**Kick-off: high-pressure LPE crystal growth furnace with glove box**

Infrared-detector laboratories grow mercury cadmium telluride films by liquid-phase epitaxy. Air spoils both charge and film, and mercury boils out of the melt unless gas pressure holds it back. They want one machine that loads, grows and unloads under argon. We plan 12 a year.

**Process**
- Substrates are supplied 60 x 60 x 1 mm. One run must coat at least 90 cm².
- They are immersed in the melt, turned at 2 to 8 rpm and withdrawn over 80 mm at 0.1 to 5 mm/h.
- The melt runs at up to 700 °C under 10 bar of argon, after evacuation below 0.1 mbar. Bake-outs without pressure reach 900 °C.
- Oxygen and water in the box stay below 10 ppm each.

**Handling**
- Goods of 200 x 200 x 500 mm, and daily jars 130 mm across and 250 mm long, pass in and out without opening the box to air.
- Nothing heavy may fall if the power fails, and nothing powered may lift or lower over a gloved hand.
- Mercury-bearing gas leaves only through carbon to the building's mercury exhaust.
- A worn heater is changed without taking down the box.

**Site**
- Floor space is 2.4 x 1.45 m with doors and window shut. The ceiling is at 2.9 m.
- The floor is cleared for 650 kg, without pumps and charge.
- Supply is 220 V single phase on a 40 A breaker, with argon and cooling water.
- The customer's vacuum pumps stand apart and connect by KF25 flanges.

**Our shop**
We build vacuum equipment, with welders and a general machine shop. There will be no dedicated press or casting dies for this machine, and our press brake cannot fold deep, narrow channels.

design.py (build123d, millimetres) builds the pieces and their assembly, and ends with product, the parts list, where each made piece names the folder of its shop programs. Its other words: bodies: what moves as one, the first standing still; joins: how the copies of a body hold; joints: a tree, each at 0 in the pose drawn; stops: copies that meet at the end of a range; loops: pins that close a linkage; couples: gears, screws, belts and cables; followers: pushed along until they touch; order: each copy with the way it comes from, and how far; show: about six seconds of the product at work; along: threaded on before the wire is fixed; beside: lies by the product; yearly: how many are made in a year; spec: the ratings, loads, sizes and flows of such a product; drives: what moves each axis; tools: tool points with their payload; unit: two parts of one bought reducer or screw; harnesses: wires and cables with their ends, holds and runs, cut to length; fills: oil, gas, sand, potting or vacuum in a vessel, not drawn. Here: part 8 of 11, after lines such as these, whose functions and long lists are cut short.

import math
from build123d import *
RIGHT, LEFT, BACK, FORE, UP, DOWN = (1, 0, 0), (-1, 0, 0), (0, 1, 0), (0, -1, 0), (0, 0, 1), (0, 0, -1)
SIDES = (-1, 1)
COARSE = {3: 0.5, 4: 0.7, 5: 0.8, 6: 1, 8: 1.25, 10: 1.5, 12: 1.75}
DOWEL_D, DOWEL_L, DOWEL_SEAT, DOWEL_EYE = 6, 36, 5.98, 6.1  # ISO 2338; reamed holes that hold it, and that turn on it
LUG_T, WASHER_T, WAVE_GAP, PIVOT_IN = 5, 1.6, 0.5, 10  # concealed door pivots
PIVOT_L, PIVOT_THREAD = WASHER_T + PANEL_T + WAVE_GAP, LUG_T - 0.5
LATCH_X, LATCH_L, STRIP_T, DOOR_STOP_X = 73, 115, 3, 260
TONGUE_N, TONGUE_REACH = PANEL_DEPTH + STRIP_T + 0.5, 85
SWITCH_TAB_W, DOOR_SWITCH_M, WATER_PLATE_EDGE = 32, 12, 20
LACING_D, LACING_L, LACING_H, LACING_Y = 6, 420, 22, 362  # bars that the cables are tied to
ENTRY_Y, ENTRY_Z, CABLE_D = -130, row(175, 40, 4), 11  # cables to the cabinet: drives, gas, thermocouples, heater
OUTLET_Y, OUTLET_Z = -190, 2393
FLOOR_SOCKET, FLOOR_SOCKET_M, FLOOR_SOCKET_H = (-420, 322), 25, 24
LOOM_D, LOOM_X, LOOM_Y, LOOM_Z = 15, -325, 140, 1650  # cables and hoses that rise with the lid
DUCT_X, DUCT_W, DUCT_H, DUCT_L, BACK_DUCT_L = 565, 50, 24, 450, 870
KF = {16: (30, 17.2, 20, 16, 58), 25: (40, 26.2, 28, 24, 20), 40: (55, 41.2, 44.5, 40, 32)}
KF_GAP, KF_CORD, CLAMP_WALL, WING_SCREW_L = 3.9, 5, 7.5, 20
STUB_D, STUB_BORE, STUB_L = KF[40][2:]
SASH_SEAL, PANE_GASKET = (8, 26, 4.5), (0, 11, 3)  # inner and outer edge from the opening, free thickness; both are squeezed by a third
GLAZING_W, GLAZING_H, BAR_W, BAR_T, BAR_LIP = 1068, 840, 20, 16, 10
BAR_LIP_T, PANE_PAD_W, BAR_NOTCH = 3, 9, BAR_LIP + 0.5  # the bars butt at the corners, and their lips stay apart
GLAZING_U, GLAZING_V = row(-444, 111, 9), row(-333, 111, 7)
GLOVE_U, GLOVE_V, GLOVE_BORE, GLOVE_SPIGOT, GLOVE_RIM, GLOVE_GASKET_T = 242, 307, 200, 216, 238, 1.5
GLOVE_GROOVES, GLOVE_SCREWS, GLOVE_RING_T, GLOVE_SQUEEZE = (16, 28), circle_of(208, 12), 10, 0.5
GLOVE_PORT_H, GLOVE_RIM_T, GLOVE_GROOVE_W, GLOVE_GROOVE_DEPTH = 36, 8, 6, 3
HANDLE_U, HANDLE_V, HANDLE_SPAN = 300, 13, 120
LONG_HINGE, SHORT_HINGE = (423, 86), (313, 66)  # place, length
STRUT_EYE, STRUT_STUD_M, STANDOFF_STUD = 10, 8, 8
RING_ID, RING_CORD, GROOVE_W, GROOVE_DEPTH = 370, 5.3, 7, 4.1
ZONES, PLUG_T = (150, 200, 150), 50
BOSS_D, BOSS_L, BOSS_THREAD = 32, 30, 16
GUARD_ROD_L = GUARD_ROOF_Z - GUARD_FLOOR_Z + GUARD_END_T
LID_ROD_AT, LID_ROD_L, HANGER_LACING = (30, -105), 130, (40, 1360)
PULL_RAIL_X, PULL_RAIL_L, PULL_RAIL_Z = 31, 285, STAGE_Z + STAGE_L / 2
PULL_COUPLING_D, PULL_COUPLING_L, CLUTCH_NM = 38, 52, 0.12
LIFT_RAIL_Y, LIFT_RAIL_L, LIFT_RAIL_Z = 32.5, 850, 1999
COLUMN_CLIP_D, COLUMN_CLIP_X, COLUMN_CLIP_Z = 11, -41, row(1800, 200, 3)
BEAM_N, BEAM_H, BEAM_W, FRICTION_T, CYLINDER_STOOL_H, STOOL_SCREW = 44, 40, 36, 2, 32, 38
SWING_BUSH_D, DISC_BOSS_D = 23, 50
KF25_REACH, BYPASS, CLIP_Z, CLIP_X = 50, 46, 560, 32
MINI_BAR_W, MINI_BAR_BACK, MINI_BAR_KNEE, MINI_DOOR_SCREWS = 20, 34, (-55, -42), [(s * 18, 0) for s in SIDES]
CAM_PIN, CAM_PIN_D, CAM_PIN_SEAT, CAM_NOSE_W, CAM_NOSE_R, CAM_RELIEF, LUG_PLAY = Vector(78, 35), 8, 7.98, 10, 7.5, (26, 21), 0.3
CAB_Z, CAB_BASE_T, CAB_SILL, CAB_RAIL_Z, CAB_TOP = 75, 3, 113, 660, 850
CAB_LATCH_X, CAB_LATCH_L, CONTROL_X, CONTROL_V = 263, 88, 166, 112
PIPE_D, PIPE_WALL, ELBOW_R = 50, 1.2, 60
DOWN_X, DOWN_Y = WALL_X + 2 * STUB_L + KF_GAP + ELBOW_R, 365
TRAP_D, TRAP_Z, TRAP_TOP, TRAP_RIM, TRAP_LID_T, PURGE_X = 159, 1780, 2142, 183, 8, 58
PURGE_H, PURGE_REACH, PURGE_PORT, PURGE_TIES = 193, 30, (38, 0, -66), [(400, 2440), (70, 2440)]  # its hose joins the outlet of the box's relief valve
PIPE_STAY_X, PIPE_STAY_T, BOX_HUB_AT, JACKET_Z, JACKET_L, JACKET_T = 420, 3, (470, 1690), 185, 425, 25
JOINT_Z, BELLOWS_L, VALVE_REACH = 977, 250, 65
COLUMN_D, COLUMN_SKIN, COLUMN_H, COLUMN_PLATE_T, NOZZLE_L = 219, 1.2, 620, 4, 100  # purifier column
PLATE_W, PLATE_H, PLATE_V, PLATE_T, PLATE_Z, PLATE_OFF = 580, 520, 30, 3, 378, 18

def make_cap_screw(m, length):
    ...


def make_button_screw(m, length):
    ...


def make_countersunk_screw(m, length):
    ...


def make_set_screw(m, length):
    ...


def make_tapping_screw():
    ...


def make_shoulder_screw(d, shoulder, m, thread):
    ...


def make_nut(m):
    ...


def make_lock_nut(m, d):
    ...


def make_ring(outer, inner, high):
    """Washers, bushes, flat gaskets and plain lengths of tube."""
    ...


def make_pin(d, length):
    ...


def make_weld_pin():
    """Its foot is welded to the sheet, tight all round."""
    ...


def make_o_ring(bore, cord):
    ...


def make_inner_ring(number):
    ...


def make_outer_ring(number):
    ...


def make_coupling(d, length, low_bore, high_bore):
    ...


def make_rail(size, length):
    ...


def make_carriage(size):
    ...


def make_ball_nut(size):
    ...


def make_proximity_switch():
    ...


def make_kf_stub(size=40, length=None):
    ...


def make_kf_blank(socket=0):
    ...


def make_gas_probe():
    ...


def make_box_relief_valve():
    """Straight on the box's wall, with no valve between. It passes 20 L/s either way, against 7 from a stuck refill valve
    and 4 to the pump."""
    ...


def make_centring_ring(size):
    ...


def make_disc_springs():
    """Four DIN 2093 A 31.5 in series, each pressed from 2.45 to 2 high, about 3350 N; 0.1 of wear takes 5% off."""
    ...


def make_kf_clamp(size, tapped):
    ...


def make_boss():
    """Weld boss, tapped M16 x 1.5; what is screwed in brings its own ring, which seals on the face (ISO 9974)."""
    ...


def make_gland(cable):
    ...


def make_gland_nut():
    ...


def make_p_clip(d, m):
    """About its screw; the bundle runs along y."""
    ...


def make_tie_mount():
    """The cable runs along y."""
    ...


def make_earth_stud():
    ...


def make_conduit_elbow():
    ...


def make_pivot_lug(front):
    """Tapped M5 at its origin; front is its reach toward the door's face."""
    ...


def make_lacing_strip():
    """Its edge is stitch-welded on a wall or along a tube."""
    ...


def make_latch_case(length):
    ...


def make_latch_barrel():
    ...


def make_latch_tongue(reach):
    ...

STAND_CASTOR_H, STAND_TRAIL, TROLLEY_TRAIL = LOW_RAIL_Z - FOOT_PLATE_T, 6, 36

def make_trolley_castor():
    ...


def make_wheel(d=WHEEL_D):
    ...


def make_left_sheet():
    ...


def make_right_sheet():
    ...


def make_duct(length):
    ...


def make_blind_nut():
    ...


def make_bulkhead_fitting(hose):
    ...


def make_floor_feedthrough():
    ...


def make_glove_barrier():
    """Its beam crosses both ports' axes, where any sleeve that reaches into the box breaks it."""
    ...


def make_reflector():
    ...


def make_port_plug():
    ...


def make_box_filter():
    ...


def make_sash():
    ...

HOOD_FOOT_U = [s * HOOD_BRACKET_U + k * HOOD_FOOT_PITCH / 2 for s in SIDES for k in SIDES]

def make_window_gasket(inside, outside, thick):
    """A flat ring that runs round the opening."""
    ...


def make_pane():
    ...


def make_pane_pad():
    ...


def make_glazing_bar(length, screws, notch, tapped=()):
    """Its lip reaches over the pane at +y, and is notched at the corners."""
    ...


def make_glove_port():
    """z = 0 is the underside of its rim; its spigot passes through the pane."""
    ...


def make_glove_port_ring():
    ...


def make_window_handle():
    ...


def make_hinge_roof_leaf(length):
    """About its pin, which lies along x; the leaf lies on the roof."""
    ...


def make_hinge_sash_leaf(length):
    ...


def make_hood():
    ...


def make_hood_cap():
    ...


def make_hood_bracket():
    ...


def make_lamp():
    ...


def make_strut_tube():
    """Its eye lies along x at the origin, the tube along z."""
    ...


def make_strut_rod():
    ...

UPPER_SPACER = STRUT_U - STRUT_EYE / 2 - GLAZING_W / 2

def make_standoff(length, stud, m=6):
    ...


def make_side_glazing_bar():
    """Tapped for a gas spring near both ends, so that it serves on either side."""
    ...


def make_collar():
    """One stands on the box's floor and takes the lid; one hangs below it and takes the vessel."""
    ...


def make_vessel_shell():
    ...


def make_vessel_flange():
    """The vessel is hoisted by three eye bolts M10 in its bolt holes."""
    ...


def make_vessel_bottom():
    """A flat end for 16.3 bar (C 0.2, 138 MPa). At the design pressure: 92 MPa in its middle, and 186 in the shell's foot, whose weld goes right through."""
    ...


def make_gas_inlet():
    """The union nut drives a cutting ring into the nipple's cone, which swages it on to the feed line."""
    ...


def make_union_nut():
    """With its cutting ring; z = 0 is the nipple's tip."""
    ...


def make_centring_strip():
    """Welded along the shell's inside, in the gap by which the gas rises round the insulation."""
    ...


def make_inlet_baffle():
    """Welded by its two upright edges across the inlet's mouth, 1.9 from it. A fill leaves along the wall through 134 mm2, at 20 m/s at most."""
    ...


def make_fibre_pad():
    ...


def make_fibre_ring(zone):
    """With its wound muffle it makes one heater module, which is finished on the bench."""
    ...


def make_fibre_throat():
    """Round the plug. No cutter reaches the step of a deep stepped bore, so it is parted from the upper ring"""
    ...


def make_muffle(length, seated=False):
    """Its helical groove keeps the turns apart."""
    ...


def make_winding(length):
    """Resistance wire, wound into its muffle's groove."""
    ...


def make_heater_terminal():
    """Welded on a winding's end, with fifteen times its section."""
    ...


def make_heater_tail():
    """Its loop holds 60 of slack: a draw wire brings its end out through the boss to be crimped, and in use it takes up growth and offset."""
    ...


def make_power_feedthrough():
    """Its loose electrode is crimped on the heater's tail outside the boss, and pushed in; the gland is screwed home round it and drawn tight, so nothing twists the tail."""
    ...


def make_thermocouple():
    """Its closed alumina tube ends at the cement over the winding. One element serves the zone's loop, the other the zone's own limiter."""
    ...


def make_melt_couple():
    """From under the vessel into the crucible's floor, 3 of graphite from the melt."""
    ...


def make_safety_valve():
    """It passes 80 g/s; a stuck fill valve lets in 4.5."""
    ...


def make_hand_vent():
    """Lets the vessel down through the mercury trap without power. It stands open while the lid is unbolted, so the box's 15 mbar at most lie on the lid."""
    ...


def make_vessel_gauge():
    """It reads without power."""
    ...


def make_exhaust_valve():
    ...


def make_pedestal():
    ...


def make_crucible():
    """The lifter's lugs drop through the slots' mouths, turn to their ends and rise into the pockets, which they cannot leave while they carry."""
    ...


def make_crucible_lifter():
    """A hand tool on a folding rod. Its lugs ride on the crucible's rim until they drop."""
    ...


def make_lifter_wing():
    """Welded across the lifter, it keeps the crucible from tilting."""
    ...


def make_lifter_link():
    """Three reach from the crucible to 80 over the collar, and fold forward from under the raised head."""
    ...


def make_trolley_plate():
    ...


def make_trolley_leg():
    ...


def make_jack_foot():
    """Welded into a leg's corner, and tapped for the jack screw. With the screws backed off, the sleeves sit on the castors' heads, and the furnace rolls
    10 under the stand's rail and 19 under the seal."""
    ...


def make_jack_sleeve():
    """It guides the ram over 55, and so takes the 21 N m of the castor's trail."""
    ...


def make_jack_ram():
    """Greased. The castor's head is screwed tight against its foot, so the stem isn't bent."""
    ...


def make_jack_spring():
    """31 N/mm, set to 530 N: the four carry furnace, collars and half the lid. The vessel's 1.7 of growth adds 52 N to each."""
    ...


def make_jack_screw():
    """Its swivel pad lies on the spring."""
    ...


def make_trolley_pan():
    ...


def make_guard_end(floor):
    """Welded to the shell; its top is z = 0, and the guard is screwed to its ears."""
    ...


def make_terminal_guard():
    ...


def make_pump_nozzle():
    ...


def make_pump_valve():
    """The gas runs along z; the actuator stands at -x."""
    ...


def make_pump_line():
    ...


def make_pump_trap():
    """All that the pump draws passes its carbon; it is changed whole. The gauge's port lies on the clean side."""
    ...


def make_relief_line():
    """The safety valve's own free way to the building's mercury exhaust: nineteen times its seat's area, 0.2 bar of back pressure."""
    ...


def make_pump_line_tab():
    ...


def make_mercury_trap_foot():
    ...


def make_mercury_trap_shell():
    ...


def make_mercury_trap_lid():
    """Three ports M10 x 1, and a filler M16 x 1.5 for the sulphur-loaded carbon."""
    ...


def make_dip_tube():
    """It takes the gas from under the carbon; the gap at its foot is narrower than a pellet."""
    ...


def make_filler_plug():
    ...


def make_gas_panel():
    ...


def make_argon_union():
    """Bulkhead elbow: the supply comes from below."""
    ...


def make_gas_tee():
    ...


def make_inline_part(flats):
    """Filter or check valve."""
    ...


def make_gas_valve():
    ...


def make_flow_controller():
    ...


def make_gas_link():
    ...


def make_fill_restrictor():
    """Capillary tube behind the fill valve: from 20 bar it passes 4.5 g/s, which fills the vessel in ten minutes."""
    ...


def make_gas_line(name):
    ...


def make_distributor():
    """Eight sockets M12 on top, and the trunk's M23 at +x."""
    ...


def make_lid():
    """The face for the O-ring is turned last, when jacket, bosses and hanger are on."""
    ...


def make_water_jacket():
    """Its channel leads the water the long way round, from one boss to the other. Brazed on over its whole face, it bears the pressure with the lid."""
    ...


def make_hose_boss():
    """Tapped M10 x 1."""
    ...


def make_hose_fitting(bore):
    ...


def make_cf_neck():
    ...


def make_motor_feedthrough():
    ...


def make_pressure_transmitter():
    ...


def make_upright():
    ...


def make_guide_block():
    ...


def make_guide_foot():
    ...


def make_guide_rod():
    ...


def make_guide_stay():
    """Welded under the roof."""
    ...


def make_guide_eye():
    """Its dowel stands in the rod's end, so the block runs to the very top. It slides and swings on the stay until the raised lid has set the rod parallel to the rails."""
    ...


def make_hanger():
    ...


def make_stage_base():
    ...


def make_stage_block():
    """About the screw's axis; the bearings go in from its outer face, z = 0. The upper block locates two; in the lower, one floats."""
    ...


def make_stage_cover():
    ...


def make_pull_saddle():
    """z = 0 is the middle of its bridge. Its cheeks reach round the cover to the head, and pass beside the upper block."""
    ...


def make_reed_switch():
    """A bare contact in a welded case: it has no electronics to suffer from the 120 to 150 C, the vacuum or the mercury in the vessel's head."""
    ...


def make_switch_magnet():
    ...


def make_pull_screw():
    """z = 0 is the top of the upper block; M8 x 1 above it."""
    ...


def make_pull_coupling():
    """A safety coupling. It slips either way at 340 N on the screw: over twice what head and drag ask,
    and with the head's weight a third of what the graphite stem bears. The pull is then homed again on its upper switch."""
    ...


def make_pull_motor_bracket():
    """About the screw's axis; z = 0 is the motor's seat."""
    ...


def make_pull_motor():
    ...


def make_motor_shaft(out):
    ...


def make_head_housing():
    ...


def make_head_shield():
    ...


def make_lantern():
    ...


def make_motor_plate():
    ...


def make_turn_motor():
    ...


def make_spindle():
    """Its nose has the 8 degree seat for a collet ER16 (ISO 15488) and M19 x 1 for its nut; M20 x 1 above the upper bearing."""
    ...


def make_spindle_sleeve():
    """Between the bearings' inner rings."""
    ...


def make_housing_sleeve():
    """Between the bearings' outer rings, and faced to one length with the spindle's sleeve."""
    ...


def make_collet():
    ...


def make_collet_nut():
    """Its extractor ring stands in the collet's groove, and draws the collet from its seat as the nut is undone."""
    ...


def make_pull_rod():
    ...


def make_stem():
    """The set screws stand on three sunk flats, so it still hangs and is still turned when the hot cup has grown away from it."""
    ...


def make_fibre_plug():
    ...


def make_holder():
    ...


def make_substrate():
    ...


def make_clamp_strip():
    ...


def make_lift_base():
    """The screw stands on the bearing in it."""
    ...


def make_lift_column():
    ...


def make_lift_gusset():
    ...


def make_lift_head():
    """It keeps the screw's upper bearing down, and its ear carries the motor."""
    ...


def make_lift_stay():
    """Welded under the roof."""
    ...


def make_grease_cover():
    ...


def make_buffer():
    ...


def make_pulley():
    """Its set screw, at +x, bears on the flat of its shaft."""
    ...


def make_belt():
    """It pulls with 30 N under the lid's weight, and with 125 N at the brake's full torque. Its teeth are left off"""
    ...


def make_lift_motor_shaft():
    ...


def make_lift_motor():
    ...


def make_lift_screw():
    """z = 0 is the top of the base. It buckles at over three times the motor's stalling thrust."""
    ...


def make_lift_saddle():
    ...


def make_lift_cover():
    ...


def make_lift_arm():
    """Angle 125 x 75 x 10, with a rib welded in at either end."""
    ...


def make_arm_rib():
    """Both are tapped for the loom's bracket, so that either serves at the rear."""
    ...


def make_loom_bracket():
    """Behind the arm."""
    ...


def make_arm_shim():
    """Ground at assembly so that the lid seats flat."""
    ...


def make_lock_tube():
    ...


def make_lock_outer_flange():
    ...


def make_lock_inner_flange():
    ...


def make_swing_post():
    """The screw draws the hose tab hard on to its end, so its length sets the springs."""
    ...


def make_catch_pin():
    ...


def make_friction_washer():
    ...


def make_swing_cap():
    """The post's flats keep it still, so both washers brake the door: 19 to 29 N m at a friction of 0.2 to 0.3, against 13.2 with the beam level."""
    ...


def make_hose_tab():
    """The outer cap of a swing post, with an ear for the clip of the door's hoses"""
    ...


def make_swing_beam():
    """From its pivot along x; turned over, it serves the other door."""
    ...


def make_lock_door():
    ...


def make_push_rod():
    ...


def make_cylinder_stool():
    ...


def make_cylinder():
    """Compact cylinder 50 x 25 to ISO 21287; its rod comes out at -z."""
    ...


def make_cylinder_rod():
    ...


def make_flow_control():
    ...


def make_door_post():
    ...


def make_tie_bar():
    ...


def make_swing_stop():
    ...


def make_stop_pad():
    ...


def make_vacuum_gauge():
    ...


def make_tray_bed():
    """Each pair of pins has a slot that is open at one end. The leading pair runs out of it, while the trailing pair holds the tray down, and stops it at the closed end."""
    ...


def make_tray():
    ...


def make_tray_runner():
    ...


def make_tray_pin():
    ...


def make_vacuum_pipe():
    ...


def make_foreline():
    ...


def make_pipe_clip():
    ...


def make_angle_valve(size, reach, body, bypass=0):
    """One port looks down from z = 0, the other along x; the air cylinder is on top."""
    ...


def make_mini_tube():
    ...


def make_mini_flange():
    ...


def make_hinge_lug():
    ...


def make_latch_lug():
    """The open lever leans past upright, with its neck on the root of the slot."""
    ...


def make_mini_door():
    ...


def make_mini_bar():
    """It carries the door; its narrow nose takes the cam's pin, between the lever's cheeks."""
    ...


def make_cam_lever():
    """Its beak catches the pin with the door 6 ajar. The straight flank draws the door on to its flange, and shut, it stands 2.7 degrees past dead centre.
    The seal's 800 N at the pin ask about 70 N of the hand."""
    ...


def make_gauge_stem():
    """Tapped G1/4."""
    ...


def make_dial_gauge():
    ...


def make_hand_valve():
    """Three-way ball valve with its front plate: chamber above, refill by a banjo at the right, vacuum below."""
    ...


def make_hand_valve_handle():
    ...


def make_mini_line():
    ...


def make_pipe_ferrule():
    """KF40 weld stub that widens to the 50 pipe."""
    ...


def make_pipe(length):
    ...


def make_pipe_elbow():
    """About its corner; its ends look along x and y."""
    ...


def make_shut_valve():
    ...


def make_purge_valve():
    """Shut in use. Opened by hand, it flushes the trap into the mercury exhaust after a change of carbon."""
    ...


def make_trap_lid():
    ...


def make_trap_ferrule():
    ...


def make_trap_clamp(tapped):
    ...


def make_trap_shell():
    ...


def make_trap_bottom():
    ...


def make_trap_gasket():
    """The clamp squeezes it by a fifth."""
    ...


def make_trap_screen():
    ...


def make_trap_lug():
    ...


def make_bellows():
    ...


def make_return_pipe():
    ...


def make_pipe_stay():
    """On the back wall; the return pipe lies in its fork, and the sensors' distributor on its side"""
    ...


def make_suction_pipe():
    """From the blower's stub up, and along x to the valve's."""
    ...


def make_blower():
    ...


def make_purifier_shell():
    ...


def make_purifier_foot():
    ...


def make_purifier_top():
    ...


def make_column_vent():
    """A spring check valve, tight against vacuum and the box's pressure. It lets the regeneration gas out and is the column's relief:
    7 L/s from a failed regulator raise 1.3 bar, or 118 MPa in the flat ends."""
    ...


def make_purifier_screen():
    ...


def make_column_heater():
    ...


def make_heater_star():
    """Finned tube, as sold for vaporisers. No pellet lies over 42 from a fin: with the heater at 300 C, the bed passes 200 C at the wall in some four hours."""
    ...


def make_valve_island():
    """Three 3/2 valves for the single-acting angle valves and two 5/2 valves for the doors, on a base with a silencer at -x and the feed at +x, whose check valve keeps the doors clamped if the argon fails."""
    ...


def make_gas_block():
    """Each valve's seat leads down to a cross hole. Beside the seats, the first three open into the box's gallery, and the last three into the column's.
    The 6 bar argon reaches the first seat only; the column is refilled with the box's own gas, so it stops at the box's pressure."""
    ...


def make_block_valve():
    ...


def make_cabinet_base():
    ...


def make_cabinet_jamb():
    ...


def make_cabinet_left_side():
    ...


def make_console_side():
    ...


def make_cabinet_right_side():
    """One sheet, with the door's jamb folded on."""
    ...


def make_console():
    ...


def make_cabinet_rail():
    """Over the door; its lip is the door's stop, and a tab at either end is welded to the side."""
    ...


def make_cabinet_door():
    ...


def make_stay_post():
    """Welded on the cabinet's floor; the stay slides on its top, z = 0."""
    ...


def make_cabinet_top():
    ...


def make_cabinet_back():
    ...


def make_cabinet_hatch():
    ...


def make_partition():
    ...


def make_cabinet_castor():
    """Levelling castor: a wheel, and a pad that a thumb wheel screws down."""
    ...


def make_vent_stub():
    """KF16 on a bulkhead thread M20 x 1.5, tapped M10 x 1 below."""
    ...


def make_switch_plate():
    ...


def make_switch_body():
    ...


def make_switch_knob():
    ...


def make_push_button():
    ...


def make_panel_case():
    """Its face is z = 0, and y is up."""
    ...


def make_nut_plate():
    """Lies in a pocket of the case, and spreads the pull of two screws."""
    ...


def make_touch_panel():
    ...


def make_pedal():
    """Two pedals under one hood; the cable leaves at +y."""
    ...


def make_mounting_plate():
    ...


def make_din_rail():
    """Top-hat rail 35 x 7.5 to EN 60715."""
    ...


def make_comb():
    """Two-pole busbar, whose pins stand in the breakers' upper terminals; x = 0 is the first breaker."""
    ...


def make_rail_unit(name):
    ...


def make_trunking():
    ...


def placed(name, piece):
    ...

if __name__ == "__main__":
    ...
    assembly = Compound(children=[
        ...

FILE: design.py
        *placed("Left sheet", make_left_sheet()),  # Left sheet
        *placed("Right sheet", make_right_sheet()),  # Right sheet
        *placed("Roof duct", make_duct(DUCT_L)),  # Roof duct
        *placed("Back duct", make_duct(BACK_DUCT_L)),  # Back duct
        *placed("Weld pin", make_weld_pin()),  # Weld pin
        *placed("Bulkhead fitting", make_bulkhead_fitting(6)),  # Bulkhead fitting
        *placed("Bulkhead nut", make_lock_nut(14, 22)),  # Bulkhead nut
        *placed("Floor feedthrough", make_floor_feedthrough()),  # Floor feedthrough
        *placed("Floor feedthrough nut", make_lock_nut(FLOOR_SOCKET_M, 38)),  # Floor feedthrough nut
        *placed("Loom clip", make_p_clip(LOOM_D, 6)),  # Loom clip
        *placed("Tie mount", make_tie_mount()),  # Tie mount
        *placed("KF40 stub", make_kf_stub()),  # KF40 stub
        *placed("KF40 ring", make_centring_ring(40)),  # KF40 ring
        *placed("KF40 clamp", make_kf_clamp(40, True)),  # KF40 clamp
        *placed("KF40 clamp jaw", make_kf_clamp(40, False)),  # KF40 clamp jaw
        *placed("KF40 blank", make_kf_blank()),  # KF40 blank
        *placed("Box feedthrough", make_kf_blank(36)),  # Box feedthrough
        *placed("Oxygen probe", make_gas_probe()),  # Oxygen probe
        *placed("Box relief valve", make_box_relief_valve()),  # Box relief valve
        *placed("Moisture probe", make_gas_probe()),  # Moisture probe
        *placed("Box pressure sensor", make_pressure_transmitter()),  # Box pressure sensor
        *placed("Port plug", make_port_plug()),  # Port plug
        *placed("Box filter", make_box_filter()),  # Box filter
        *placed("Glove barrier", make_glove_barrier()),  # Glove barrier
        *placed("Reflector", make_reflector()),  # Reflector
        *placed("Sash seal", make_window_gasket(*SASH_SEAL)),  # Sash seal
        *placed("Sash", make_sash()),  # Sash
        *placed("Pane gasket", make_window_gasket(*PANE_GASKET)),  # Pane gasket
        *placed("Pane", make_pane()),  # Pane
        *placed("Pane pad", make_pane_pad()),  # Pane pad
        *placed("Bottom glazing bar", make_glazing_bar(GLAZING_W - 2 * BAR_W, GLAZING_U, BAR_NOTCH)),  # Bottom glazing bar
        *placed("Top glazing bar", make_glazing_bar(GLAZING_W - 2 * BAR_W, GLAZING_U, BAR_NOTCH, HOOD_FOOT_U)),  # Top glazing bar
        *placed("Side glazing bar", make_side_glazing_bar()),  # Side glazing bar
        *placed("Glazing screw", make_button_screw(5, 22)),  # Glazing screw
        *placed("Glove port", make_glove_port()),  # Glove port
        *placed("Glove port gasket", make_ring(GLOVE_RIM, GLOVE_SPIGOT + 0.5, GLOVE_GASKET_T + GLOVE_SQUEEZE)),  # Glove port gasket
        *placed("Glove port ring", make_glove_port_ring()),  # Glove port ring
        *placed("Glove ring", make_o_ring(GLOVE_SPIGOT - 2 * GLOVE_GROOVE_DEPTH, 5)),  # Glove ring
        *placed("Window handle", make_window_handle()),  # Window handle
        *placed("Long roof leaf", make_hinge_roof_leaf(LONG_HINGE[1])),  # Long roof leaf
        *placed("Long sash leaf", make_hinge_sash_leaf(LONG_HINGE[1])),  # Long sash leaf
        *placed("Short roof leaf", make_hinge_roof_leaf(SHORT_HINGE[1])),  # Short roof leaf
        *placed("Short sash leaf", make_hinge_sash_leaf(SHORT_HINGE[1])),  # Short sash leaf
        *placed("Hood", make_hood()),  # Hood
        *placed("Hood cap", make_hood_cap()),  # Hood cap
        *placed("Hood bracket", make_hood_bracket()),  # Hood bracket
        *placed("Lamp", make_lamp()),  # Lamp
        *placed("Gas spring tube", make_strut_tube()),  # Gas spring tube
        *placed("Gas spring rod", make_strut_rod()),  # Gas spring rod
        *placed("Upper standoff", make_standoff(UPPER_SPACER, 10, STRUT_STUD_M)),  # Upper standoff
        *placed("Standoff", make_standoff(PLATE_OFF, STANDOFF_STUD)),  # Standoff
        *placed("Strut screw", make_shoulder_screw(8, STRUT_EYE, 6, 9)),  # Strut screw
        *placed("Collar", make_collar()),  # Collar
        *placed("Vessel shell", make_vessel_shell()),  # Vessel shell
        *placed("Vessel flange", make_vessel_flange()),  # Vessel flange
        *placed("Vessel bottom", make_vessel_bottom()),  # Vessel bottom
        *placed("Gas inlet", make_gas_inlet()),  # Gas inlet
        *placed("Centring strip", make_centring_strip()),  # Centring strip
        *placed("Inlet baffle", make_inlet_baffle()),  # Inlet baffle
        *placed("Fibre pad", make_fibre_pad()),  # Fibre pad
        *placed("End fibre ring", make_fibre_ring(0)),  # End fibre ring
        *placed("Middle fibre ring", make_fibre_ring(1)),  # Middle fibre ring
        *placed("Fibre throat", make_fibre_throat()),  # Fibre throat
        *placed("End muffle", make_muffle(ZONES[0], True)),  # End muffle
        *placed("Middle muffle", make_muffle(ZONES[1])),  # Middle muffle
        *placed("End winding", make_winding(ZONES[0])),  # End winding
        *placed("Middle winding", make_winding(ZONES[1])),  # Middle winding
        *placed("Heater terminal", make_heater_terminal()),  # Heater terminal
        *placed("Heater tail", make_heater_tail()),  # Heater tail
        *placed("Power feedthrough", make_power_feedthrough()),  # Power feedthrough
        *placed("Thermocouple", make_thermocouple()),  # Thermocouple
        *placed("Safety valve", make_safety_valve()),  # Safety valve
        *placed("Relief line", make_relief_line()),  # Relief line
        *placed("Hand vent", make_hand_vent()),  # Hand vent
        *placed("Vessel gauge", make_vessel_gauge()),  # Vessel gauge
        *placed("Exhaust valve", make_exhaust_valve()),  # Exhaust valve
        *placed("Pedestal", make_pedestal()),  # Pedestal
        *placed("Crucible", make_crucible()),  # Crucible
        *placed("Melt couple", make_melt_couple()),  # Melt couple
        *placed("Crucible lifter", make_crucible_lifter()),  # Crucible lifter
        *placed("Lifter wing", make_lifter_wing()),  # Lifter wing
        *placed("Lifter link", make_lifter_link()),  # Lifter link
        *placed("Trolley plate", make_trolley_plate()),  # Trolley plate
        *placed("Trolley leg", make_trolley_leg()),  # Trolley leg
        *placed("Jack foot", make_jack_foot()),  # Jack foot
        *placed("Jack sleeve", make_jack_sleeve()),  # Jack sleeve
        *placed("Jack ram", make_jack_ram()),  # Jack ram
        *placed("Jack spring", make_jack_spring()),  # Jack spring
        *placed("Jack screw", make_jack_screw()),  # Jack screw
        *placed("Trolley pan", make_trolley_pan()),  # Trolley pan
        *placed("Trolley castor", make_trolley_castor()),  # Trolley castor
        *placed("Trolley wheel", make_wheel()),  # Trolley wheel
        *placed("Guard floor", make_guard_end(True)),  # Guard floor
        *placed("Guard roof", make_guard_end(False)),  # Guard roof
        *placed("Guard rod", make_pin(LACING_D, GUARD_ROD_L)),  # Guard rod
        *placed("Terminal guard", make_terminal_guard()),  # Terminal guard
        *placed("Earth stud", make_earth_stud()),  # Earth stud
        *placed("Pump nozzle", make_pump_nozzle()),  # Pump nozzle
        *placed("Pump valve", make_pump_valve()),  # Pump valve
        *placed("Pump line", make_pump_line()),  # Pump line
        *placed("Pump trap", make_pump_trap()),  # Pump trap
        *placed("Pump line tab", make_pump_line_tab()),  # Pump line tab
        *placed("Mercury trap foot", make_mercury_trap_foot()),  # Mercury trap foot
        *placed("Mercury trap shell", make_mercury_trap_shell()),  # Mercury trap shell
        *placed("Mercury trap lid", make_mercury_trap_lid()),  # Mercury trap lid
        *placed("Dip tube", make_dip_tube()),  # Dip tube

        *placed("Filler plug", make_filler_plug()),  # Filler plug
        *placed("Exhaust fitting", make_hose_fitting(7)),  # Exhaust fitting
        *placed("Gas panel", make_gas_panel()),  # Gas panel
        *placed("Argon union", make_argon_union()),  # Argon union
        *placed("Vent union", make_bulkhead_fitting(8)),  # Vent union
        *placed("Gas filter", make_inline_part(19)),  # Gas filter
        *placed("Check valve", make_inline_part(16)),  # Check valve
        *placed("Gas tee", make_gas_tee()),  # Gas tee
        *placed("Gas valve", make_gas_valve()),  # Gas valve
        *placed("Flow controller", make_flow_controller()),  # Flow controller
        *placed("Gas link", make_gas_link()),  # Gas link
        *placed("Meter inlet tube", make_gas_line("Meter inlet tube")),  # Meter inlet tube
        *placed("Meter outlet tube", make_gas_line("Meter outlet tube")),  # Meter outlet tube
        *placed("Fill restrictor", make_fill_restrictor()),  # Fill restrictor
        *placed("Feed line", make_gas_line("Feed line")),  # Feed line
        *placed("Union nut", make_union_nut()),  # Union nut
        *placed("Distributor", make_distributor()),  # Distributor
        *placed("Lid", make_lid()),  # Lid
        *placed("Water jacket", make_water_jacket()),  # Water jacket
        *placed("Hose boss", make_hose_boss()),  # Hose boss
        *placed("Hose fitting", make_hose_fitting(6)),  # Hose fitting
        *placed("Pressure transmitter", make_pressure_transmitter()),  # Pressure transmitter
        *placed("CF40 neck", make_cf_neck()),  # CF40 neck
        *placed("CF40 gasket", make_ring(48.15, 37, 2)),  # CF40 gasket
        *placed("Motor feedthrough", make_motor_feedthrough()),  # Motor feedthrough
        *placed("Upright", make_upright()),  # Upright
        *placed("Hanger", make_hanger()),  # Hanger
        *placed("Lacing bar", make_lacing_strip()),  # Lacing bar
        *placed("Lid rod", make_pin(LACING_D, LID_ROD_L)),  # Lid rod
        *placed("Guide block", make_guide_block()),  # Guide block
        *placed("Guide foot", make_guide_foot()),  # Guide foot
        *placed("Guide rod", make_guide_rod()),  # Guide rod
        *placed("Guide stay", make_guide_stay()),  # Guide stay
        *placed("Guide eye", make_guide_eye()),  # Guide eye
        *placed("Stage base", make_stage_base()),  # Stage base
        *placed("Stage block", make_stage_block()),  # Stage block
        *placed("Stage cover", make_stage_cover()),  # Stage cover
        *placed("Pull rail", make_rail(12, PULL_RAIL_L)),  # Pull rail
        *placed("Pull carriage", make_carriage(12)),  # Pull carriage
        *placed("Pull saddle", make_pull_saddle()),  # Pull saddle
        *placed("Pull ball screw", make_pull_screw()),  # Pull ball screw
        *placed("Pull ball nut", make_ball_nut(10)),  # Pull ball nut
        *placed("Pull lock nut", make_lock_nut(8, 16)),  # Pull lock nut
        *placed("Pull coupling", make_pull_coupling()),  # Pull coupling
        *placed("Pull motor bracket", make_pull_motor_bracket()),  # Pull motor bracket
        *placed("Pull motor", make_pull_motor()),  # Pull motor
        *placed("Pull motor shaft", make_motor_shaft(40)),  # Pull motor shaft
        *placed("Pull limit switch", make_reed_switch()),  # Pull limit switch
        *placed("Switch magnet", make_switch_magnet()),  # Switch magnet
        *placed("Head housing", make_head_housing()),  # Head housing
        *placed("Head bearing", make_outer_ring(6004)),  # Head bearing
        *placed("Head race", make_inner_ring(6004)),  # Head race
        *placed("Head shield", make_head_shield()),  # Head shield
        *placed("Spindle", make_spindle()),  # Spindle
        *placed("Spindle sleeve", make_spindle_sleeve()),  # Spindle sleeve
        *placed("Housing sleeve", make_housing_sleeve()),  # Housing sleeve
        *placed("Spindle lock nut", make_lock_nut(20, 32)),  # Spindle lock nut
        *placed("Lantern", make_lantern()),  # Lantern
        *placed("Motor plate", make_motor_plate()),  # Motor plate
        *placed("Turn motor", make_turn_motor()),  # Turn motor
        *placed("Turn motor shaft", make_motor_shaft(25)),  # Turn motor shaft
        *placed("Collet", make_collet()),  # Collet
        *placed("Collet nut", make_collet_nut()),  # Collet nut
        *placed("Pull rod", make_pull_rod()),  # Pull rod
        *placed("Set screw M5x6", make_set_screw(5, 6)),  # Set screw M5x6
        *placed("Stem", make_stem()),  # Stem
        *placed("Fibre plug", make_fibre_plug()),  # Fibre plug
        *placed("Holder", make_holder()),  # Holder
        *placed("Substrate", make_substrate()),  # Substrate
        *placed("Clamp strip", make_clamp_strip()),  # Clamp strip
        *placed("Strip screw", make_button_screw(3, 6)),  # Strip screw
        *placed("Lift base", make_lift_base()),  # Lift base
        *placed("Lift column", make_lift_column()),  # Lift column
        *placed("Lift gusset", make_lift_gusset()),  # Lift gusset
        *placed("Lift head", make_lift_head()),  # Lift head
        *placed("Lift rail", make_rail(15, LIFT_RAIL_L)),  # Lift rail
        *placed("Lift carriage", make_carriage(15)),  # Lift carriage
        *placed("Lift saddle", make_lift_saddle()),  # Lift saddle
        *placed("Lift ball screw", make_lift_screw()),  # Lift ball screw
        *placed("Lift buffer", make_buffer()),  # Lift buffer
        *placed("Lift ball nut", make_ball_nut(16)),  # Lift ball nut
        *placed("Lift motor", make_lift_motor()),  # Lift motor
        *placed("Lift motor shaft", make_lift_motor_shaft()),  # Lift motor shaft
        *placed("Lift pulley", make_pulley()),  # Lift pulley
        *placed("Lift belt", make_belt()),  # Lift belt
        *placed("Grease cover", make_grease_cover()),  # Grease cover
        *placed("Lift cover", make_lift_cover()),  # Lift cover
        *placed("Lift arm", make_lift_arm()),  # Lift arm
        *placed("Arm rib", make_arm_rib()),  # Arm rib
        *placed("Lift stay", make_lift_stay()),  # Lift stay
        *placed("Loom bracket", make_loom_bracket()),  # Loom bracket
        *placed("Small clip", make_p_clip(COLUMN_CLIP_D, 4)),  # Small clip
        *placed("Arm shim", make_arm_shim()),  # Arm shim
        *placed("Lock tube", make_lock_tube()),  # Lock tube
        *placed("Lock outer flange", make_lock_outer_flange()),  # Lock outer flange
        *placed("Lock inner flange", make_lock_inner_flange()),  # Lock inner flange
        *placed("Vacuum gauge", make_vacuum_gauge()),  # Vacuum gauge
        *placed("Swing post", make_swing_post()),  # Swing post
        *placed("Catch pin", make_catch_pin()),  # Catch pin
        *placed("Friction washer", make_friction_washer()),  # Friction washer
        *placed("Swing cap", make_swing_cap()),  # Swing cap
        *placed("Hose tab", make_hose_tab()),  # Hose tab
        *placed("Swing spring", make_disc_springs()),  # Swing spring
        *placed("Swing beam", make_swing_beam()),  # Swing beam
        *placed("Beam bush", make_ring(SWING_BUSH_D, 20, BEAM_H)),  # Beam bush
        *placed("Lock door", make_lock_door()),  # Lock door
        *placed("Push rod", make_push_rod()),  # Push rod
        *placed("Cylinder stool", make_cylinder_stool()),  # Cylinder stool
        *placed("Door cylinder", make_cylinder()),  # Door cylinder
        *placed("Door cylinder rod", make_cylinder_rod()),  # Door cylinder rod
        *placed("Cap screw M6x70", make_cap_screw(6, 70)),  # Cap screw M6x70
        *placed("Flow control", make_flow_control()),  # Flow control
        *placed("Door post", make_door_post()),  # Door post
        *placed("Tie bar", make_tie_bar()),  # Tie bar
        *placed("Swing stop", make_swing_stop()),  # Swing stop
        *placed("Stop pad", make_stop_pad()),  # Stop pad
        *placed("Tray bed", make_tray_bed()),  # Tray bed
        *placed("Tray", make_tray()),  # Tray
        *placed("Tray runner", make_tray_runner()),  # Tray runner
        *placed("Tray pin", make_tray_pin()),  # Tray pin
        *placed("Vacuum pipe", make_vacuum_pipe()),  # Vacuum pipe
        *placed("Foreline", make_foreline()),  # Foreline
        *placed("KF25 stub", make_kf_stub(25)),  # KF25 stub
        *placed("KF25 ring", make_centring_ring(25)),  # KF25 ring
        *placed("KF25 clamp", make_kf_clamp(25, True)),  # KF25 clamp
        *placed("KF25 clamp jaw", make_kf_clamp(25, False)),  # KF25 clamp jaw
        *placed("Pipe clip", make_pipe_clip()),  # Pipe clip
        *placed("Vacuum valve", make_angle_valve(25, KF25_REACH, 48, BYPASS)),  # Vacuum valve
        *placed("Mini tube", make_mini_tube()),  # Mini tube
        *placed("Mini flange", make_mini_flange()),  # Mini flange
        *placed("Mini seal", make_o_ring(158, 3.5)),  # Mini seal
        *placed("Hinge lug", make_hinge_lug()),  # Hinge lug
        *placed("Latch lug", make_latch_lug()),  # Latch lug
        *placed("Mini door", make_mini_door()),  # Mini door
        *placed("Mini bar", make_mini_bar()),  # Mini bar
        *placed("Dowel 6x36", make_pin(DOWEL_D, DOWEL_L)),  # Dowel 6x36
        *placed("Cam lever", make_cam_lever()),  # Cam lever
        *placed("Cam pin", make_pin(CAM_PIN_D, MINI_BAR_W)),  # Cam pin
        *placed("Gauge stem", make_gauge_stem()),  # Gauge stem
        *placed("Dial gauge", make_dial_gauge()),  # Dial gauge
        *placed("Hand valve", make_hand_valve()),  # Hand valve
        *placed("Hand valve handle", make_hand_valve_handle()),  # Hand valve handle
        *placed("Mini line", make_mini_line()),  # Mini line
        *placed("Pipe ferrule", make_pipe_ferrule()),  # Pipe ferrule
        *placed("Pipe elbow", make_pipe_elbow()),  # Pipe elbow
        *placed("Top pipe", make_pipe(DOWN_Y - OUTLET_Y - 2 * ELBOW_R)),  # Top pipe
        *placed("Shut valve", make_shut_valve()),  # Shut valve
        *placed("Trap lid", make_trap_lid()),  # Trap lid
        *placed("Purge valve", make_purge_valve()),  # Purge valve
        *placed("Trap gasket", make_trap_gasket()),  # Trap gasket
        *placed("Trap ferrule", make_trap_ferrule()),  # Trap ferrule
        *placed("Trap clamp", make_trap_clamp(True)),  # Trap clamp
        *placed("Trap clamp jaw", make_trap_clamp(False)),  # Trap clamp jaw
        *placed("Trap lug", make_trap_lug()),  # Trap lug
        *placed("Trap shell", make_trap_shell()),  # Trap shell
        *placed("Trap screen", make_trap_screen()),  # Trap screen
        *placed("Trap bottom", make_trap_bottom()),  # Trap bottom
        *placed("Down pipe", make_pipe(TRAP_Z - 3 - JOINT_Z - STUB_L)),  # Down pipe
        *placed("Bellows hose", make_bellows()),  # Bellows hose
        *placed("Circulation valve", make_angle_valve(40, VALVE_REACH, 64)),  # Circulation valve
        *placed("Return pipe", make_return_pipe()),  # Return pipe
        *placed("Pipe stay", make_pipe_stay()),  # Pipe stay
        *placed("Suction pipe", make_suction_pipe()),  # Suction pipe
        *placed("Blower", make_blower()),  # Blower
        *placed("Purifier foot", make_purifier_foot()),  # Purifier foot
        *placed("Purifier shell", make_purifier_shell()),  # Purifier shell
        *placed("Purifier screen", make_purifier_screen()),  # Purifier screen
        *placed("Purifier top", make_purifier_top()),  # Purifier top
        *placed("Purifier nozzle", make_kf_stub(40, NOZZLE_L)),  # Purifier nozzle
        *placed("Column heater", make_column_heater()),  # Column heater
        *placed("Column vent", make_column_vent()),  # Column vent
        *placed("Heater star", make_heater_star()),  # Heater star
        *placed("Column jacket", make_ring(COLUMN_D + 2 * JACKET_T, COLUMN_D, JACKET_L)),  # Column jacket
        *placed("Cabinet base", make_cabinet_base()),  # Cabinet base
        *placed("Cabinet left side", make_cabinet_left_side()),  # Cabinet left side
        *placed("Cabinet right side", make_cabinet_right_side()),  # Cabinet right side
        *placed("Cabinet left jamb", make_cabinet_jamb()),  # Cabinet left jamb
        *placed("Console left side", make_console_side()),  # Console left side
        *placed("Console", make_console()),  # Console
        *placed("Cabinet rail", make_cabinet_rail()),  # Cabinet rail
        *placed("Partition", make_partition()),  # Partition
        *placed("Jamb lug", make_pivot_lug(PIVOT_IN - CAB_BASE_T)),  # Jamb lug
        *placed("Cabinet top", make_cabinet_top()),  # Cabinet top
        *placed("Cabinet back", make_cabinet_back()),  # Cabinet back
        *placed("Cabinet hatch", make_cabinet_hatch()),  # Cabinet hatch
        *placed("Cabinet door", make_cabinet_door()),  # Cabinet door
        *placed("Stay post", make_stay_post()),  # Stay post
        *placed("Cabinet latch", make_latch_case(CAB_LATCH_L)),  # Cabinet latch
        *placed("Cabinet latch barrel", make_latch_barrel()),  # Cabinet latch barrel
        *placed("Cabinet latch tongue", make_latch_tongue(50)),  # Cabinet latch tongue
        *placed("Cabinet castor", make_cabinet_castor()),  # Cabinet castor
        *placed("Cabinet wheel", make_wheel(50)),  # Cabinet wheel
        *placed("Cable gland", make_gland(CABLE_D)),  # Cable gland
        *placed("Conduit elbow", make_conduit_elbow()),  # Conduit elbow
        *placed("Gland nut", make_gland_nut()),  # Gland nut
        *placed("Vent stub", make_vent_stub()),  # Vent stub
        *placed("Main switch plate", make_switch_plate()),  # Main switch plate
        *placed("Main switch knob", make_switch_knob()),  # Main switch knob
        *placed("Main switch body", make_switch_body()),  # Main switch body
        *placed("Stop button", make_push_button()),  # Stop button
        *placed("Button nut", make_lock_nut(22, 30)),  # Button nut
        *placed("Valve island", make_valve_island()),  # Valve island
        *placed("Gas block", make_gas_block()),  # Gas block
        *placed("Block valve", make_block_valve()),  # Block valve
        *placed("Mounting plate", make_mounting_plate()),  # Mounting plate
        *placed("DIN rail", make_din_rail()),  # DIN rail
        *placed("Trunking", make_trunking()),  # Trunking
        *placed("Breaker", make_rail_unit("Breaker")),  # Breaker
        *placed("Comb busbar", make_comb()),  # Comb busbar
        *placed("Contactor", make_rail_unit("Contactor")),  # Contactor
        *placed("Safety relay", make_rail_unit("Safety relay")),  # Safety relay
        *placed("Power supply", make_rail_unit("Power supply")),  # Power supply
        *placed("Controller", make_rail_unit("Controller")),  # Controller
        *placed("Digital module", make_rail_unit("Digital module")),  # Digital module
        *placed("Input module", make_rail_unit("Analogue module")),  # Input module
        *placed("Temperature limiter", make_rail_unit("Temperature limiter")),  # Temperature limiter
        *placed("Stepper driver", make_rail_unit("Stepper driver")),  # Stepper driver
        *placed("Speed controller", make_rail_unit("Speed controller")),  # Speed controller
        *placed("Cable interface", make_rail_unit("Drive interface")),  # Cable interface
        *placed("Zone relay", make_rail_unit("Zone relay")),  # Zone relay
        *placed("Mains terminal", make_rail_unit("Mains terminal")),  # Mains terminal
        *placed("Terminal", make_rail_unit("Terminal")),  # Terminal
        *placed("Fuse terminal", make_rail_unit("Fuse terminal")),  # Fuse terminal
        *placed("Mains earth terminal", make_rail_unit("Mains earth terminal")),  # Mains earth terminal
        *placed("Earth terminal", make_rail_unit("Earth terminal")),  # Earth terminal
        *placed("End clamp", make_rail_unit("End clamp")),  # End clamp
        *placed("Panel case", make_panel_case()),  # Panel case
        *placed("Touch panel", make_touch_panel()),  # Touch panel
        *placed("Nut plate", make_nut_plate()),  # Nut plate
        *placed("Pedal", make_pedal()),  # Pedal
        *placed("Cap screw M3x12", make_cap_screw(3, 12)),  # Cap screw M3x12
        *placed("Cap screw M5x20", make_cap_screw(5, 20)),  # Cap screw M5x20
        *placed("Cap screw M6x16", make_cap_screw(6, 16)),  # Cap screw M6x16
        *placed("Cap screw M8x20", make_cap_screw(8, 20)),  # Cap screw M8x20
        *placed("Flange bolt", make_cap_screw(10, 40)),  # Flange bolt
        *placed("Button screw M4x6", make_button_screw(4, 6)),  # Button screw M4x6
        *placed("Button screw M4x10", make_button_screw(4, 10)),  # Button screw M4x10
        *placed("Button screw M4x20", make_button_screw(4, 20)),  # Button screw M4x20
        *placed("Button screw M5x10", make_button_screw(5, 10)),  # Button screw M5x10
        *placed("Button screw M6x12", make_button_screw(6, 12)),  # Button screw M6x12
        *placed("Button screw M6x25", make_button_screw(6, 25)),  # Button screw M6x25
        *placed("Countersunk screw M3x10", make_countersunk_screw(3, 10)),  # Countersunk screw M3x10
        *placed("Countersunk screw M5x20", make_countersunk_screw(5, 20)),  # Countersunk screw M5x20
        *placed("Shoulder screw", make_shoulder_screw(6, PIVOT_L, 5, PIVOT_THREAD)),  # Shoulder screw
        *placed("Panel screw", make_tapping_screw()),  # Panel screw
        *placed("Nut M6", make_nut(6)),  # Nut M6
        *placed("Nut M12", make_nut(12)),  # Nut M12
        *placed("Blind weld nut", make_blind_nut()),  # Blind weld nut
        *placed("Flange seal", make_o_ring(RING_ID, RING_CORD)),  # Flange seal
        *placed("Port boss", make_boss()),  # Port boss
        *placed("Pull bearing", make_outer_ring(608)),  # Pull bearing
        *placed("Pull race", make_inner_ring(608)),  # Pull race
        *placed("Lift bearing", make_outer_ring(6001)),  # Lift bearing
        *placed("Lift race", make_inner_ring(6001)),  # Lift race
        *placed("Turn coupling", make_coupling(25, 32, 8, 8)),  # Turn coupling
        *placed("Limit switch", make_proximity_switch()),  # Limit switch
    ])


# ---- Product

STEEL, STAINLESS, GAS_STEEL, HARD = "mild steel S235", "stainless steel 304", "stainless steel 316L", "stainless steel 440C"
TURNING_STEEL = "free-cutting steel 11SMnPb30"
ALU, SHEET, PROFILE = "aluminium 6061-T6", "aluminium 5052-H32", "aluminium 6063-T6"
FIBRE, ACETAL, EPDM, FKM = "ceramic fibre board", "acetal (POM)", "rubber EPDM", "rubber FKM"
SPONGE = "foam"  # soft closed-cell EPDM
GREY, WHITE, BLACK, RUBBER = "#7b7e92 paint", "#d4d2d4 paint", "black plastic", "black rubber"
BRUSHED, SLATE, TEAL, CHALK, GRAPHITE = "#8b8fa5 stainless", "#7b7e92 anodised", "#3a7a7c stainless", "#f2f2f2 ceramic", "#555555 ceramic"
STAND_CASTOR, TROLLEY_CASTOR, CABINET_CASTOR = "braked swivel castor 75, stem M12, 150 kg", "swivel castor 75, stem M12 x 20 with hexagon socket, 75 kg", "levelling castor 50, stem M12, 250 kg"
STAND_LATCH, CABINET_LATCH = "flush quarter-turn latch 29 x 115", "flush quarter-turn latch 29 x 88"
GAS_SPRING = "gas spring 8/18, stroke 250, length 585, 350 N, eyes 8"
# The vessel's head reaches 120 to 150 C, so all that works in it is bought for 200 C
FOR_HEAT = "PFPE vacuum grease, for 200 C"
PULL_GUIDE = f"all-stainless miniature profile rail 12 x {PULL_RAIL_L} with a long carriage, steel end caps, {FOR_HEAT}"
PULL_SCREW = f"all-stainless ball screw and nut 10 x 2, thread 285 long, steel returns, {FOR_HEAT}"
PULL_BEARING, HEAD_BEARING = (f"stainless ball bearing {number}, heat-stabilised, clearance C4, steel cage and shields, {FOR_HEAT}" for number in (608, 6004))
LIFT_GUIDE, LIFT_SCREW = f"miniature profile rail 15 x {LIFT_RAIL_L} with two carriages", "ball screw and nut 16 x 5, thread 855 long"
PULL_MOTOR = f"vacuum stepper motor size 23, 0.55 N m, 24 V 2 A, with planetary gearbox 50:1, in a sealed stainless case, polyimide winding, {FOR_HEAT}"
TURN_MOTOR = f"planetary gear motor 42 mm, 24 V 8 W, 10 rpm, 3 N m, in a sealed stainless case, polyimide winding, samarium-cobalt magnets, {FOR_HEAT}"
SAFETY_COUPLING = f"stainless bellows clamp coupling 38 x 52 with load-holding torque limiter, set to {CLUTCH_NM} N m, bores 6 and 8, 200 C"
LIFT_MOTOR = "stepper motor size 23, 1.2 N m, 24 V 2.8 A, flange tapped M5, with spring brake 2 N m"
PROXIMITY = "inductive proximity switch M8 x 1, range 2 on all metals, 24 V"  # set 1 or less off its target, in thread sealant that locks and seals it
CYLINDER = "compact air cylinder 50 x 25, rod tapped M10"
HAND_VALVE, MAIN_SWITCH = "three-way ball valve with front plate, M16 x 1.5, tube 8", "main switch handle 0-1, plate 64 x 64"
COLLET_SET = "spring collet ER16 for 10 in its fluted nut M19 x 1 with extractor ring, hardened"


def made(material, finish="stainless", threads=None, folder=None):
    return {"folder": folder, "material": material, "finish": finish, **({"threads": threads} if threads else {})}


def stock(name, finish="stainless"):
    return {"bought": name, "material": STAINLESS, "finish": finish}


def seal(name):
    return {"bought": name, "material": FKM}


def unit(name, material, grams, threads=None, finish=None):
    return {"bought": name, "material": material, "finish": finish or material, "grams": grams, **({"threads": threads} if threads else {})}


def male(d, start, end, pitch=None):
    return [{"male": True, "d": d, "pitch": pitch or COARSE[d], "from": [0, 0, start], "to": [0, 0, end]}]


def tapped(d, starts, way, depth, pitch=None):
    return [{"male": False, "d": d, "pitch": pitch or COARSE[d], "from": list(p), "to": list(Vector(p) + Vector(way) * depth)} for p in starts]


def clamp_thread(rim):
    return tapped(6, [(rim / 2 + CLAMP_WALL + 8, 1, 0)], BACK, 8)


def wing_thread(rim):
    return [{**thread, "male": True} for thread in tapped(6, [(rim / 2 + CLAMP_WALL + 8, 1, 0)], FORE, WING_SCREW_L - 8)]


PIECES = {
    # Stand
    "Post": made(STEEL, GREY),
    "Long top rail": made(STEEL, GREY),
    "Short top rail": made(STEEL, GREY),
    "Side rail": made(STEEL, GREY),
    "Rear rail": made(STEEL, GREY),
    "Foot plate": made(STEEL, GREY),
    "Box tab": made(STEEL, GREY),
    "Stand lug": made(STEEL, GREY),
    "Panel arm": made(STEEL, GREY),
    "Stay lug": made(STEEL, GREY),
    "Switch tab": made(STEEL, GREY),
    "Water plate": made(STEEL, GREY),
    "Stand lacing bar": made(STEEL, GREY),
    "Door switch": unit("fail-safe inductive switch M12 x 1, two outputs, 24 V", STAINLESS, 30, male(DOOR_SWITCH_M, 4, 46, 1)),
    "Flow switch": unit("water flow switch 1 L/min, bulkhead M14 x 1, hose 6, 24 V", "brass", 190, male(14, 0, -16, 1)),
    "Levelling foot": unit("levelling foot M12 x 64, steel base 58", "zinc steel", 260, male(12, 46, 110)),
    "Stand castor": unit(STAND_CASTOR, "zinc steel", 420, male(12, STAND_CASTOR_H, STAND_CASTOR_H + 20)),
    "Stand wheel": unit(STAND_CASTOR, "PA6", 90, finish="#6a6d7e plastic"),
    "Side panel": made(SHEET, WHITE),
    "Entry panel": made(SHEET, WHITE),
    "Grommet": {**unit("nylon snap-in grommet for a 20 hole in sheet 1 to 1.5, bore 17", "PA6", 1.2, finish=BLACK), "flexible": True},
    "Rear panel": made(SHEET, WHITE),
    "Left door": made(SHEET, WHITE),
    "Door strip": made(SHEET, WHITE),
    "Right door": made(SHEET, WHITE),
    "Pivot washer": {"bought": "NYLON M6"},
    "Wave washer": {"bought": "DIN137 M6"},
    "Clinch nut": stock("CLINCH M5"),
    "Door stay": made(STEEL, "zinc steel"),
    "Stand latch": unit(STAND_LATCH, "zinc", 110, tapped(4, [(0, s * (LATCH_L / 2 - 12), 0) for s in SIDES], DOWN, 4.6), finish="#77687c paint"),
    "Stand latch barrel": unit(STAND_LATCH, "zinc", 30, tapped(5, [(0, 0, TONGUE_N + 2.5)], DOWN, 11), finish="#77687c paint"),
    "Stand latch tongue": made(STAINLESS),
    # Glove box
    "Box floor": made(STAINLESS, BRUSHED),
    "Box wrap": made(STAINLESS, BRUSHED),
    "Box front": made(STAINLESS, BRUSHED),
    "End flange": made(STAINLESS, BRUSHED),
    "End gasket": made(EPDM, RUBBER),
    "Left sheet": made(STAINLESS, BRUSHED),
    "Right sheet": made(STAINLESS, BRUSHED),
    "Roof duct": made(STAINLESS, BRUSHED),
    "Back duct": made(STAINLESS, BRUSHED),
    "Weld pin": unit("weld pin 6 x 15 on a foot 25", STAINLESS, 7),
    "Bulkhead fitting": unit("sealed bulkhead union M14 x 1 for hose 6", STAINLESS, 30, male(14, 0, -16, 1)),
    "Bulkhead nut": unit("slotted lock nut M14 x 1", STAINLESS, 9, tapped(14, [(0, 0, 0)], UP, 6, 1)),
    "Floor feedthrough": unit("gas-tight bulkhead coupler M23, 26 pins, M25 x 1.5", STAINLESS, 120, male(FLOOR_SOCKET_M, 0, -12, 1.5)),
    "Floor feedthrough nut": unit("slotted lock nut M25 x 1.5", STAINLESS, 25, tapped(FLOOR_SOCKET_M, [(0, 0, 0)], UP, 6, 1.5)),
    "Loom clip": unit("P-clip 15, nylon, M6", "PA6", 2, finish=BLACK),
    "Tie mount": unit("adhesive cable tie mount 19 x 19", "PA6", 1, finish=BLACK),
    "KF40 stub": made(STAINLESS),
    "KF40 ring": unit("centring ring KF40 with FKM O-ring", FKM, 11, finish=RUBBER),
    "KF40 clamp": unit("clamp ring KF40 in two halves, with wing screw M6", "aluminium", 36, clamp_thread(KF[40][0])),
    "KF40 clamp jaw": unit("clamp ring KF40 in two halves, with wing screw M6", "aluminium", 48, wing_thread(KF[40][0])),
    "KF40 blank": unit("blank flange KF40", STAINLESS, 65),
    "Box feedthrough": unit("power feedthrough KF40, 250 V 16 A", STAINLESS, 220, finish="dark grey plastic"),
    "Oxygen probe": unit("oxygen probe 0 to 1000 ppm on KF40, 24 V", STAINLESS, 380),
    "Box relief valve": unit("pressure and vacuum relief valve KF40, bore 32, opens at +15 and -15 mbar, side port M10 x 1 in its outlet", STAINLESS, 450, tapped(10, [PURGE_PORT], LEFT, 10, 1)),
    "Moisture probe": unit("moisture probe 0 to 500 ppm on KF40, 24 V", STAINLESS, 380),
    "Box pressure sensor": unit("pressure transmitter +-25 mbar, M16 x 1.5, 24 V", STAINLESS, 110, male(16, 0, -12, 1.5)),
    "Port plug": unit("flanged rubber stopper 40", EPDM, 35, finish=RUBBER),
    "Box filter": unit("filter cartridge 0.3 micron, 100 x 82, spigot 40", "PP", 250, finish="stainless"),
    "Glove barrier": unit("retro-reflective safety light barrier, two outputs, gas-tight barrel M16 x 1.5, 24 V 2 W", STAINLESS, 70, male(BOSS_THREAD, 0, -14, 1.5)),
    "Reflector": unit("prism reflector 80 with a sleeved centre hole", "acrylic", 35, finish="grey plastic"),
    # Window
    "Sash seal": made(SPONGE, RUBBER),
    "Sash": made(ALU, GREY),
    "Pane gasket": made(SPONGE, "grey rubber"),
    "Pane": made("soda-lime glass", "clear"),
    "Pane pad": made(EPDM, RUBBER),
    "Bottom glazing bar": made(PROFILE, GREY),
    "Top glazing bar": made(PROFILE, GREY),
    "Side glazing bar": made(PROFILE, GREY),
    "Glazing screw": stock("ISO7380 M5x22", "blackened steel"),
    "Glove port": made(ACETAL, BLACK),
    "Glove port gasket": made(EPDM, RUBBER),
    "Glove port ring": made(ACETAL, BLACK),
    "Glove ring": seal("ORING 195x5"),  # stretched 8%, two hold each butyl glove
    "Window handle": unit("offset bow handle 120, M5", STAINLESS, 110, tapped(5, [(s * HANDLE_SPAN / 2, 0, 0) for s in SIDES], UP, 16)),
    "Long roof leaf": unit("stainless hinge 86 x 72 x 2", STAINLESS, 75),
    "Long sash leaf": unit("stainless hinge 86 x 72 x 2", STAINLESS, 45),
    "Short roof leaf": unit("stainless hinge 66 x 72 x 2", STAINLESS, 58),
    "Short sash leaf": unit("stainless hinge 66 x 72 x 2", STAINLESS, 35),
    "Hood": made(SHEET, GREY),
    "Hood cap": made(SHEET, GREY),
    "Hood bracket": made(STAINLESS),
    "Lamp": unit("LED batten 900, 24 V 14 W", "aluminium", 320, finish="white plastic"),

    "Gas spring tube": unit(GAS_SPRING, STEEL, 175, finish=GREY),
    "Gas spring rod": unit(GAS_SPRING, "steel C45", 127, finish="chrome"),
    "Upper standoff": unit("hexagon spacer 13 x 38, stud M8, tapped M6", STAINLESS, 44, male(STRUT_STUD_M, 0, -10) + tapped(6, [(0, 0, UPPER_SPACER)], DOWN, 12)),
    "Standoff": unit("hexagon spacer M6 x 18, stud 8", STAINLESS, 20, male(6, 0, -STANDOFF_STUD) + tapped(6, [(0, 0, PLATE_OFF)], DOWN, 12)),
    "Strut screw": unit("shoulder screw 8 x 10, M6", STAINLESS, 10, male(6, -STRUT_EYE, -STRUT_EYE - 9)),
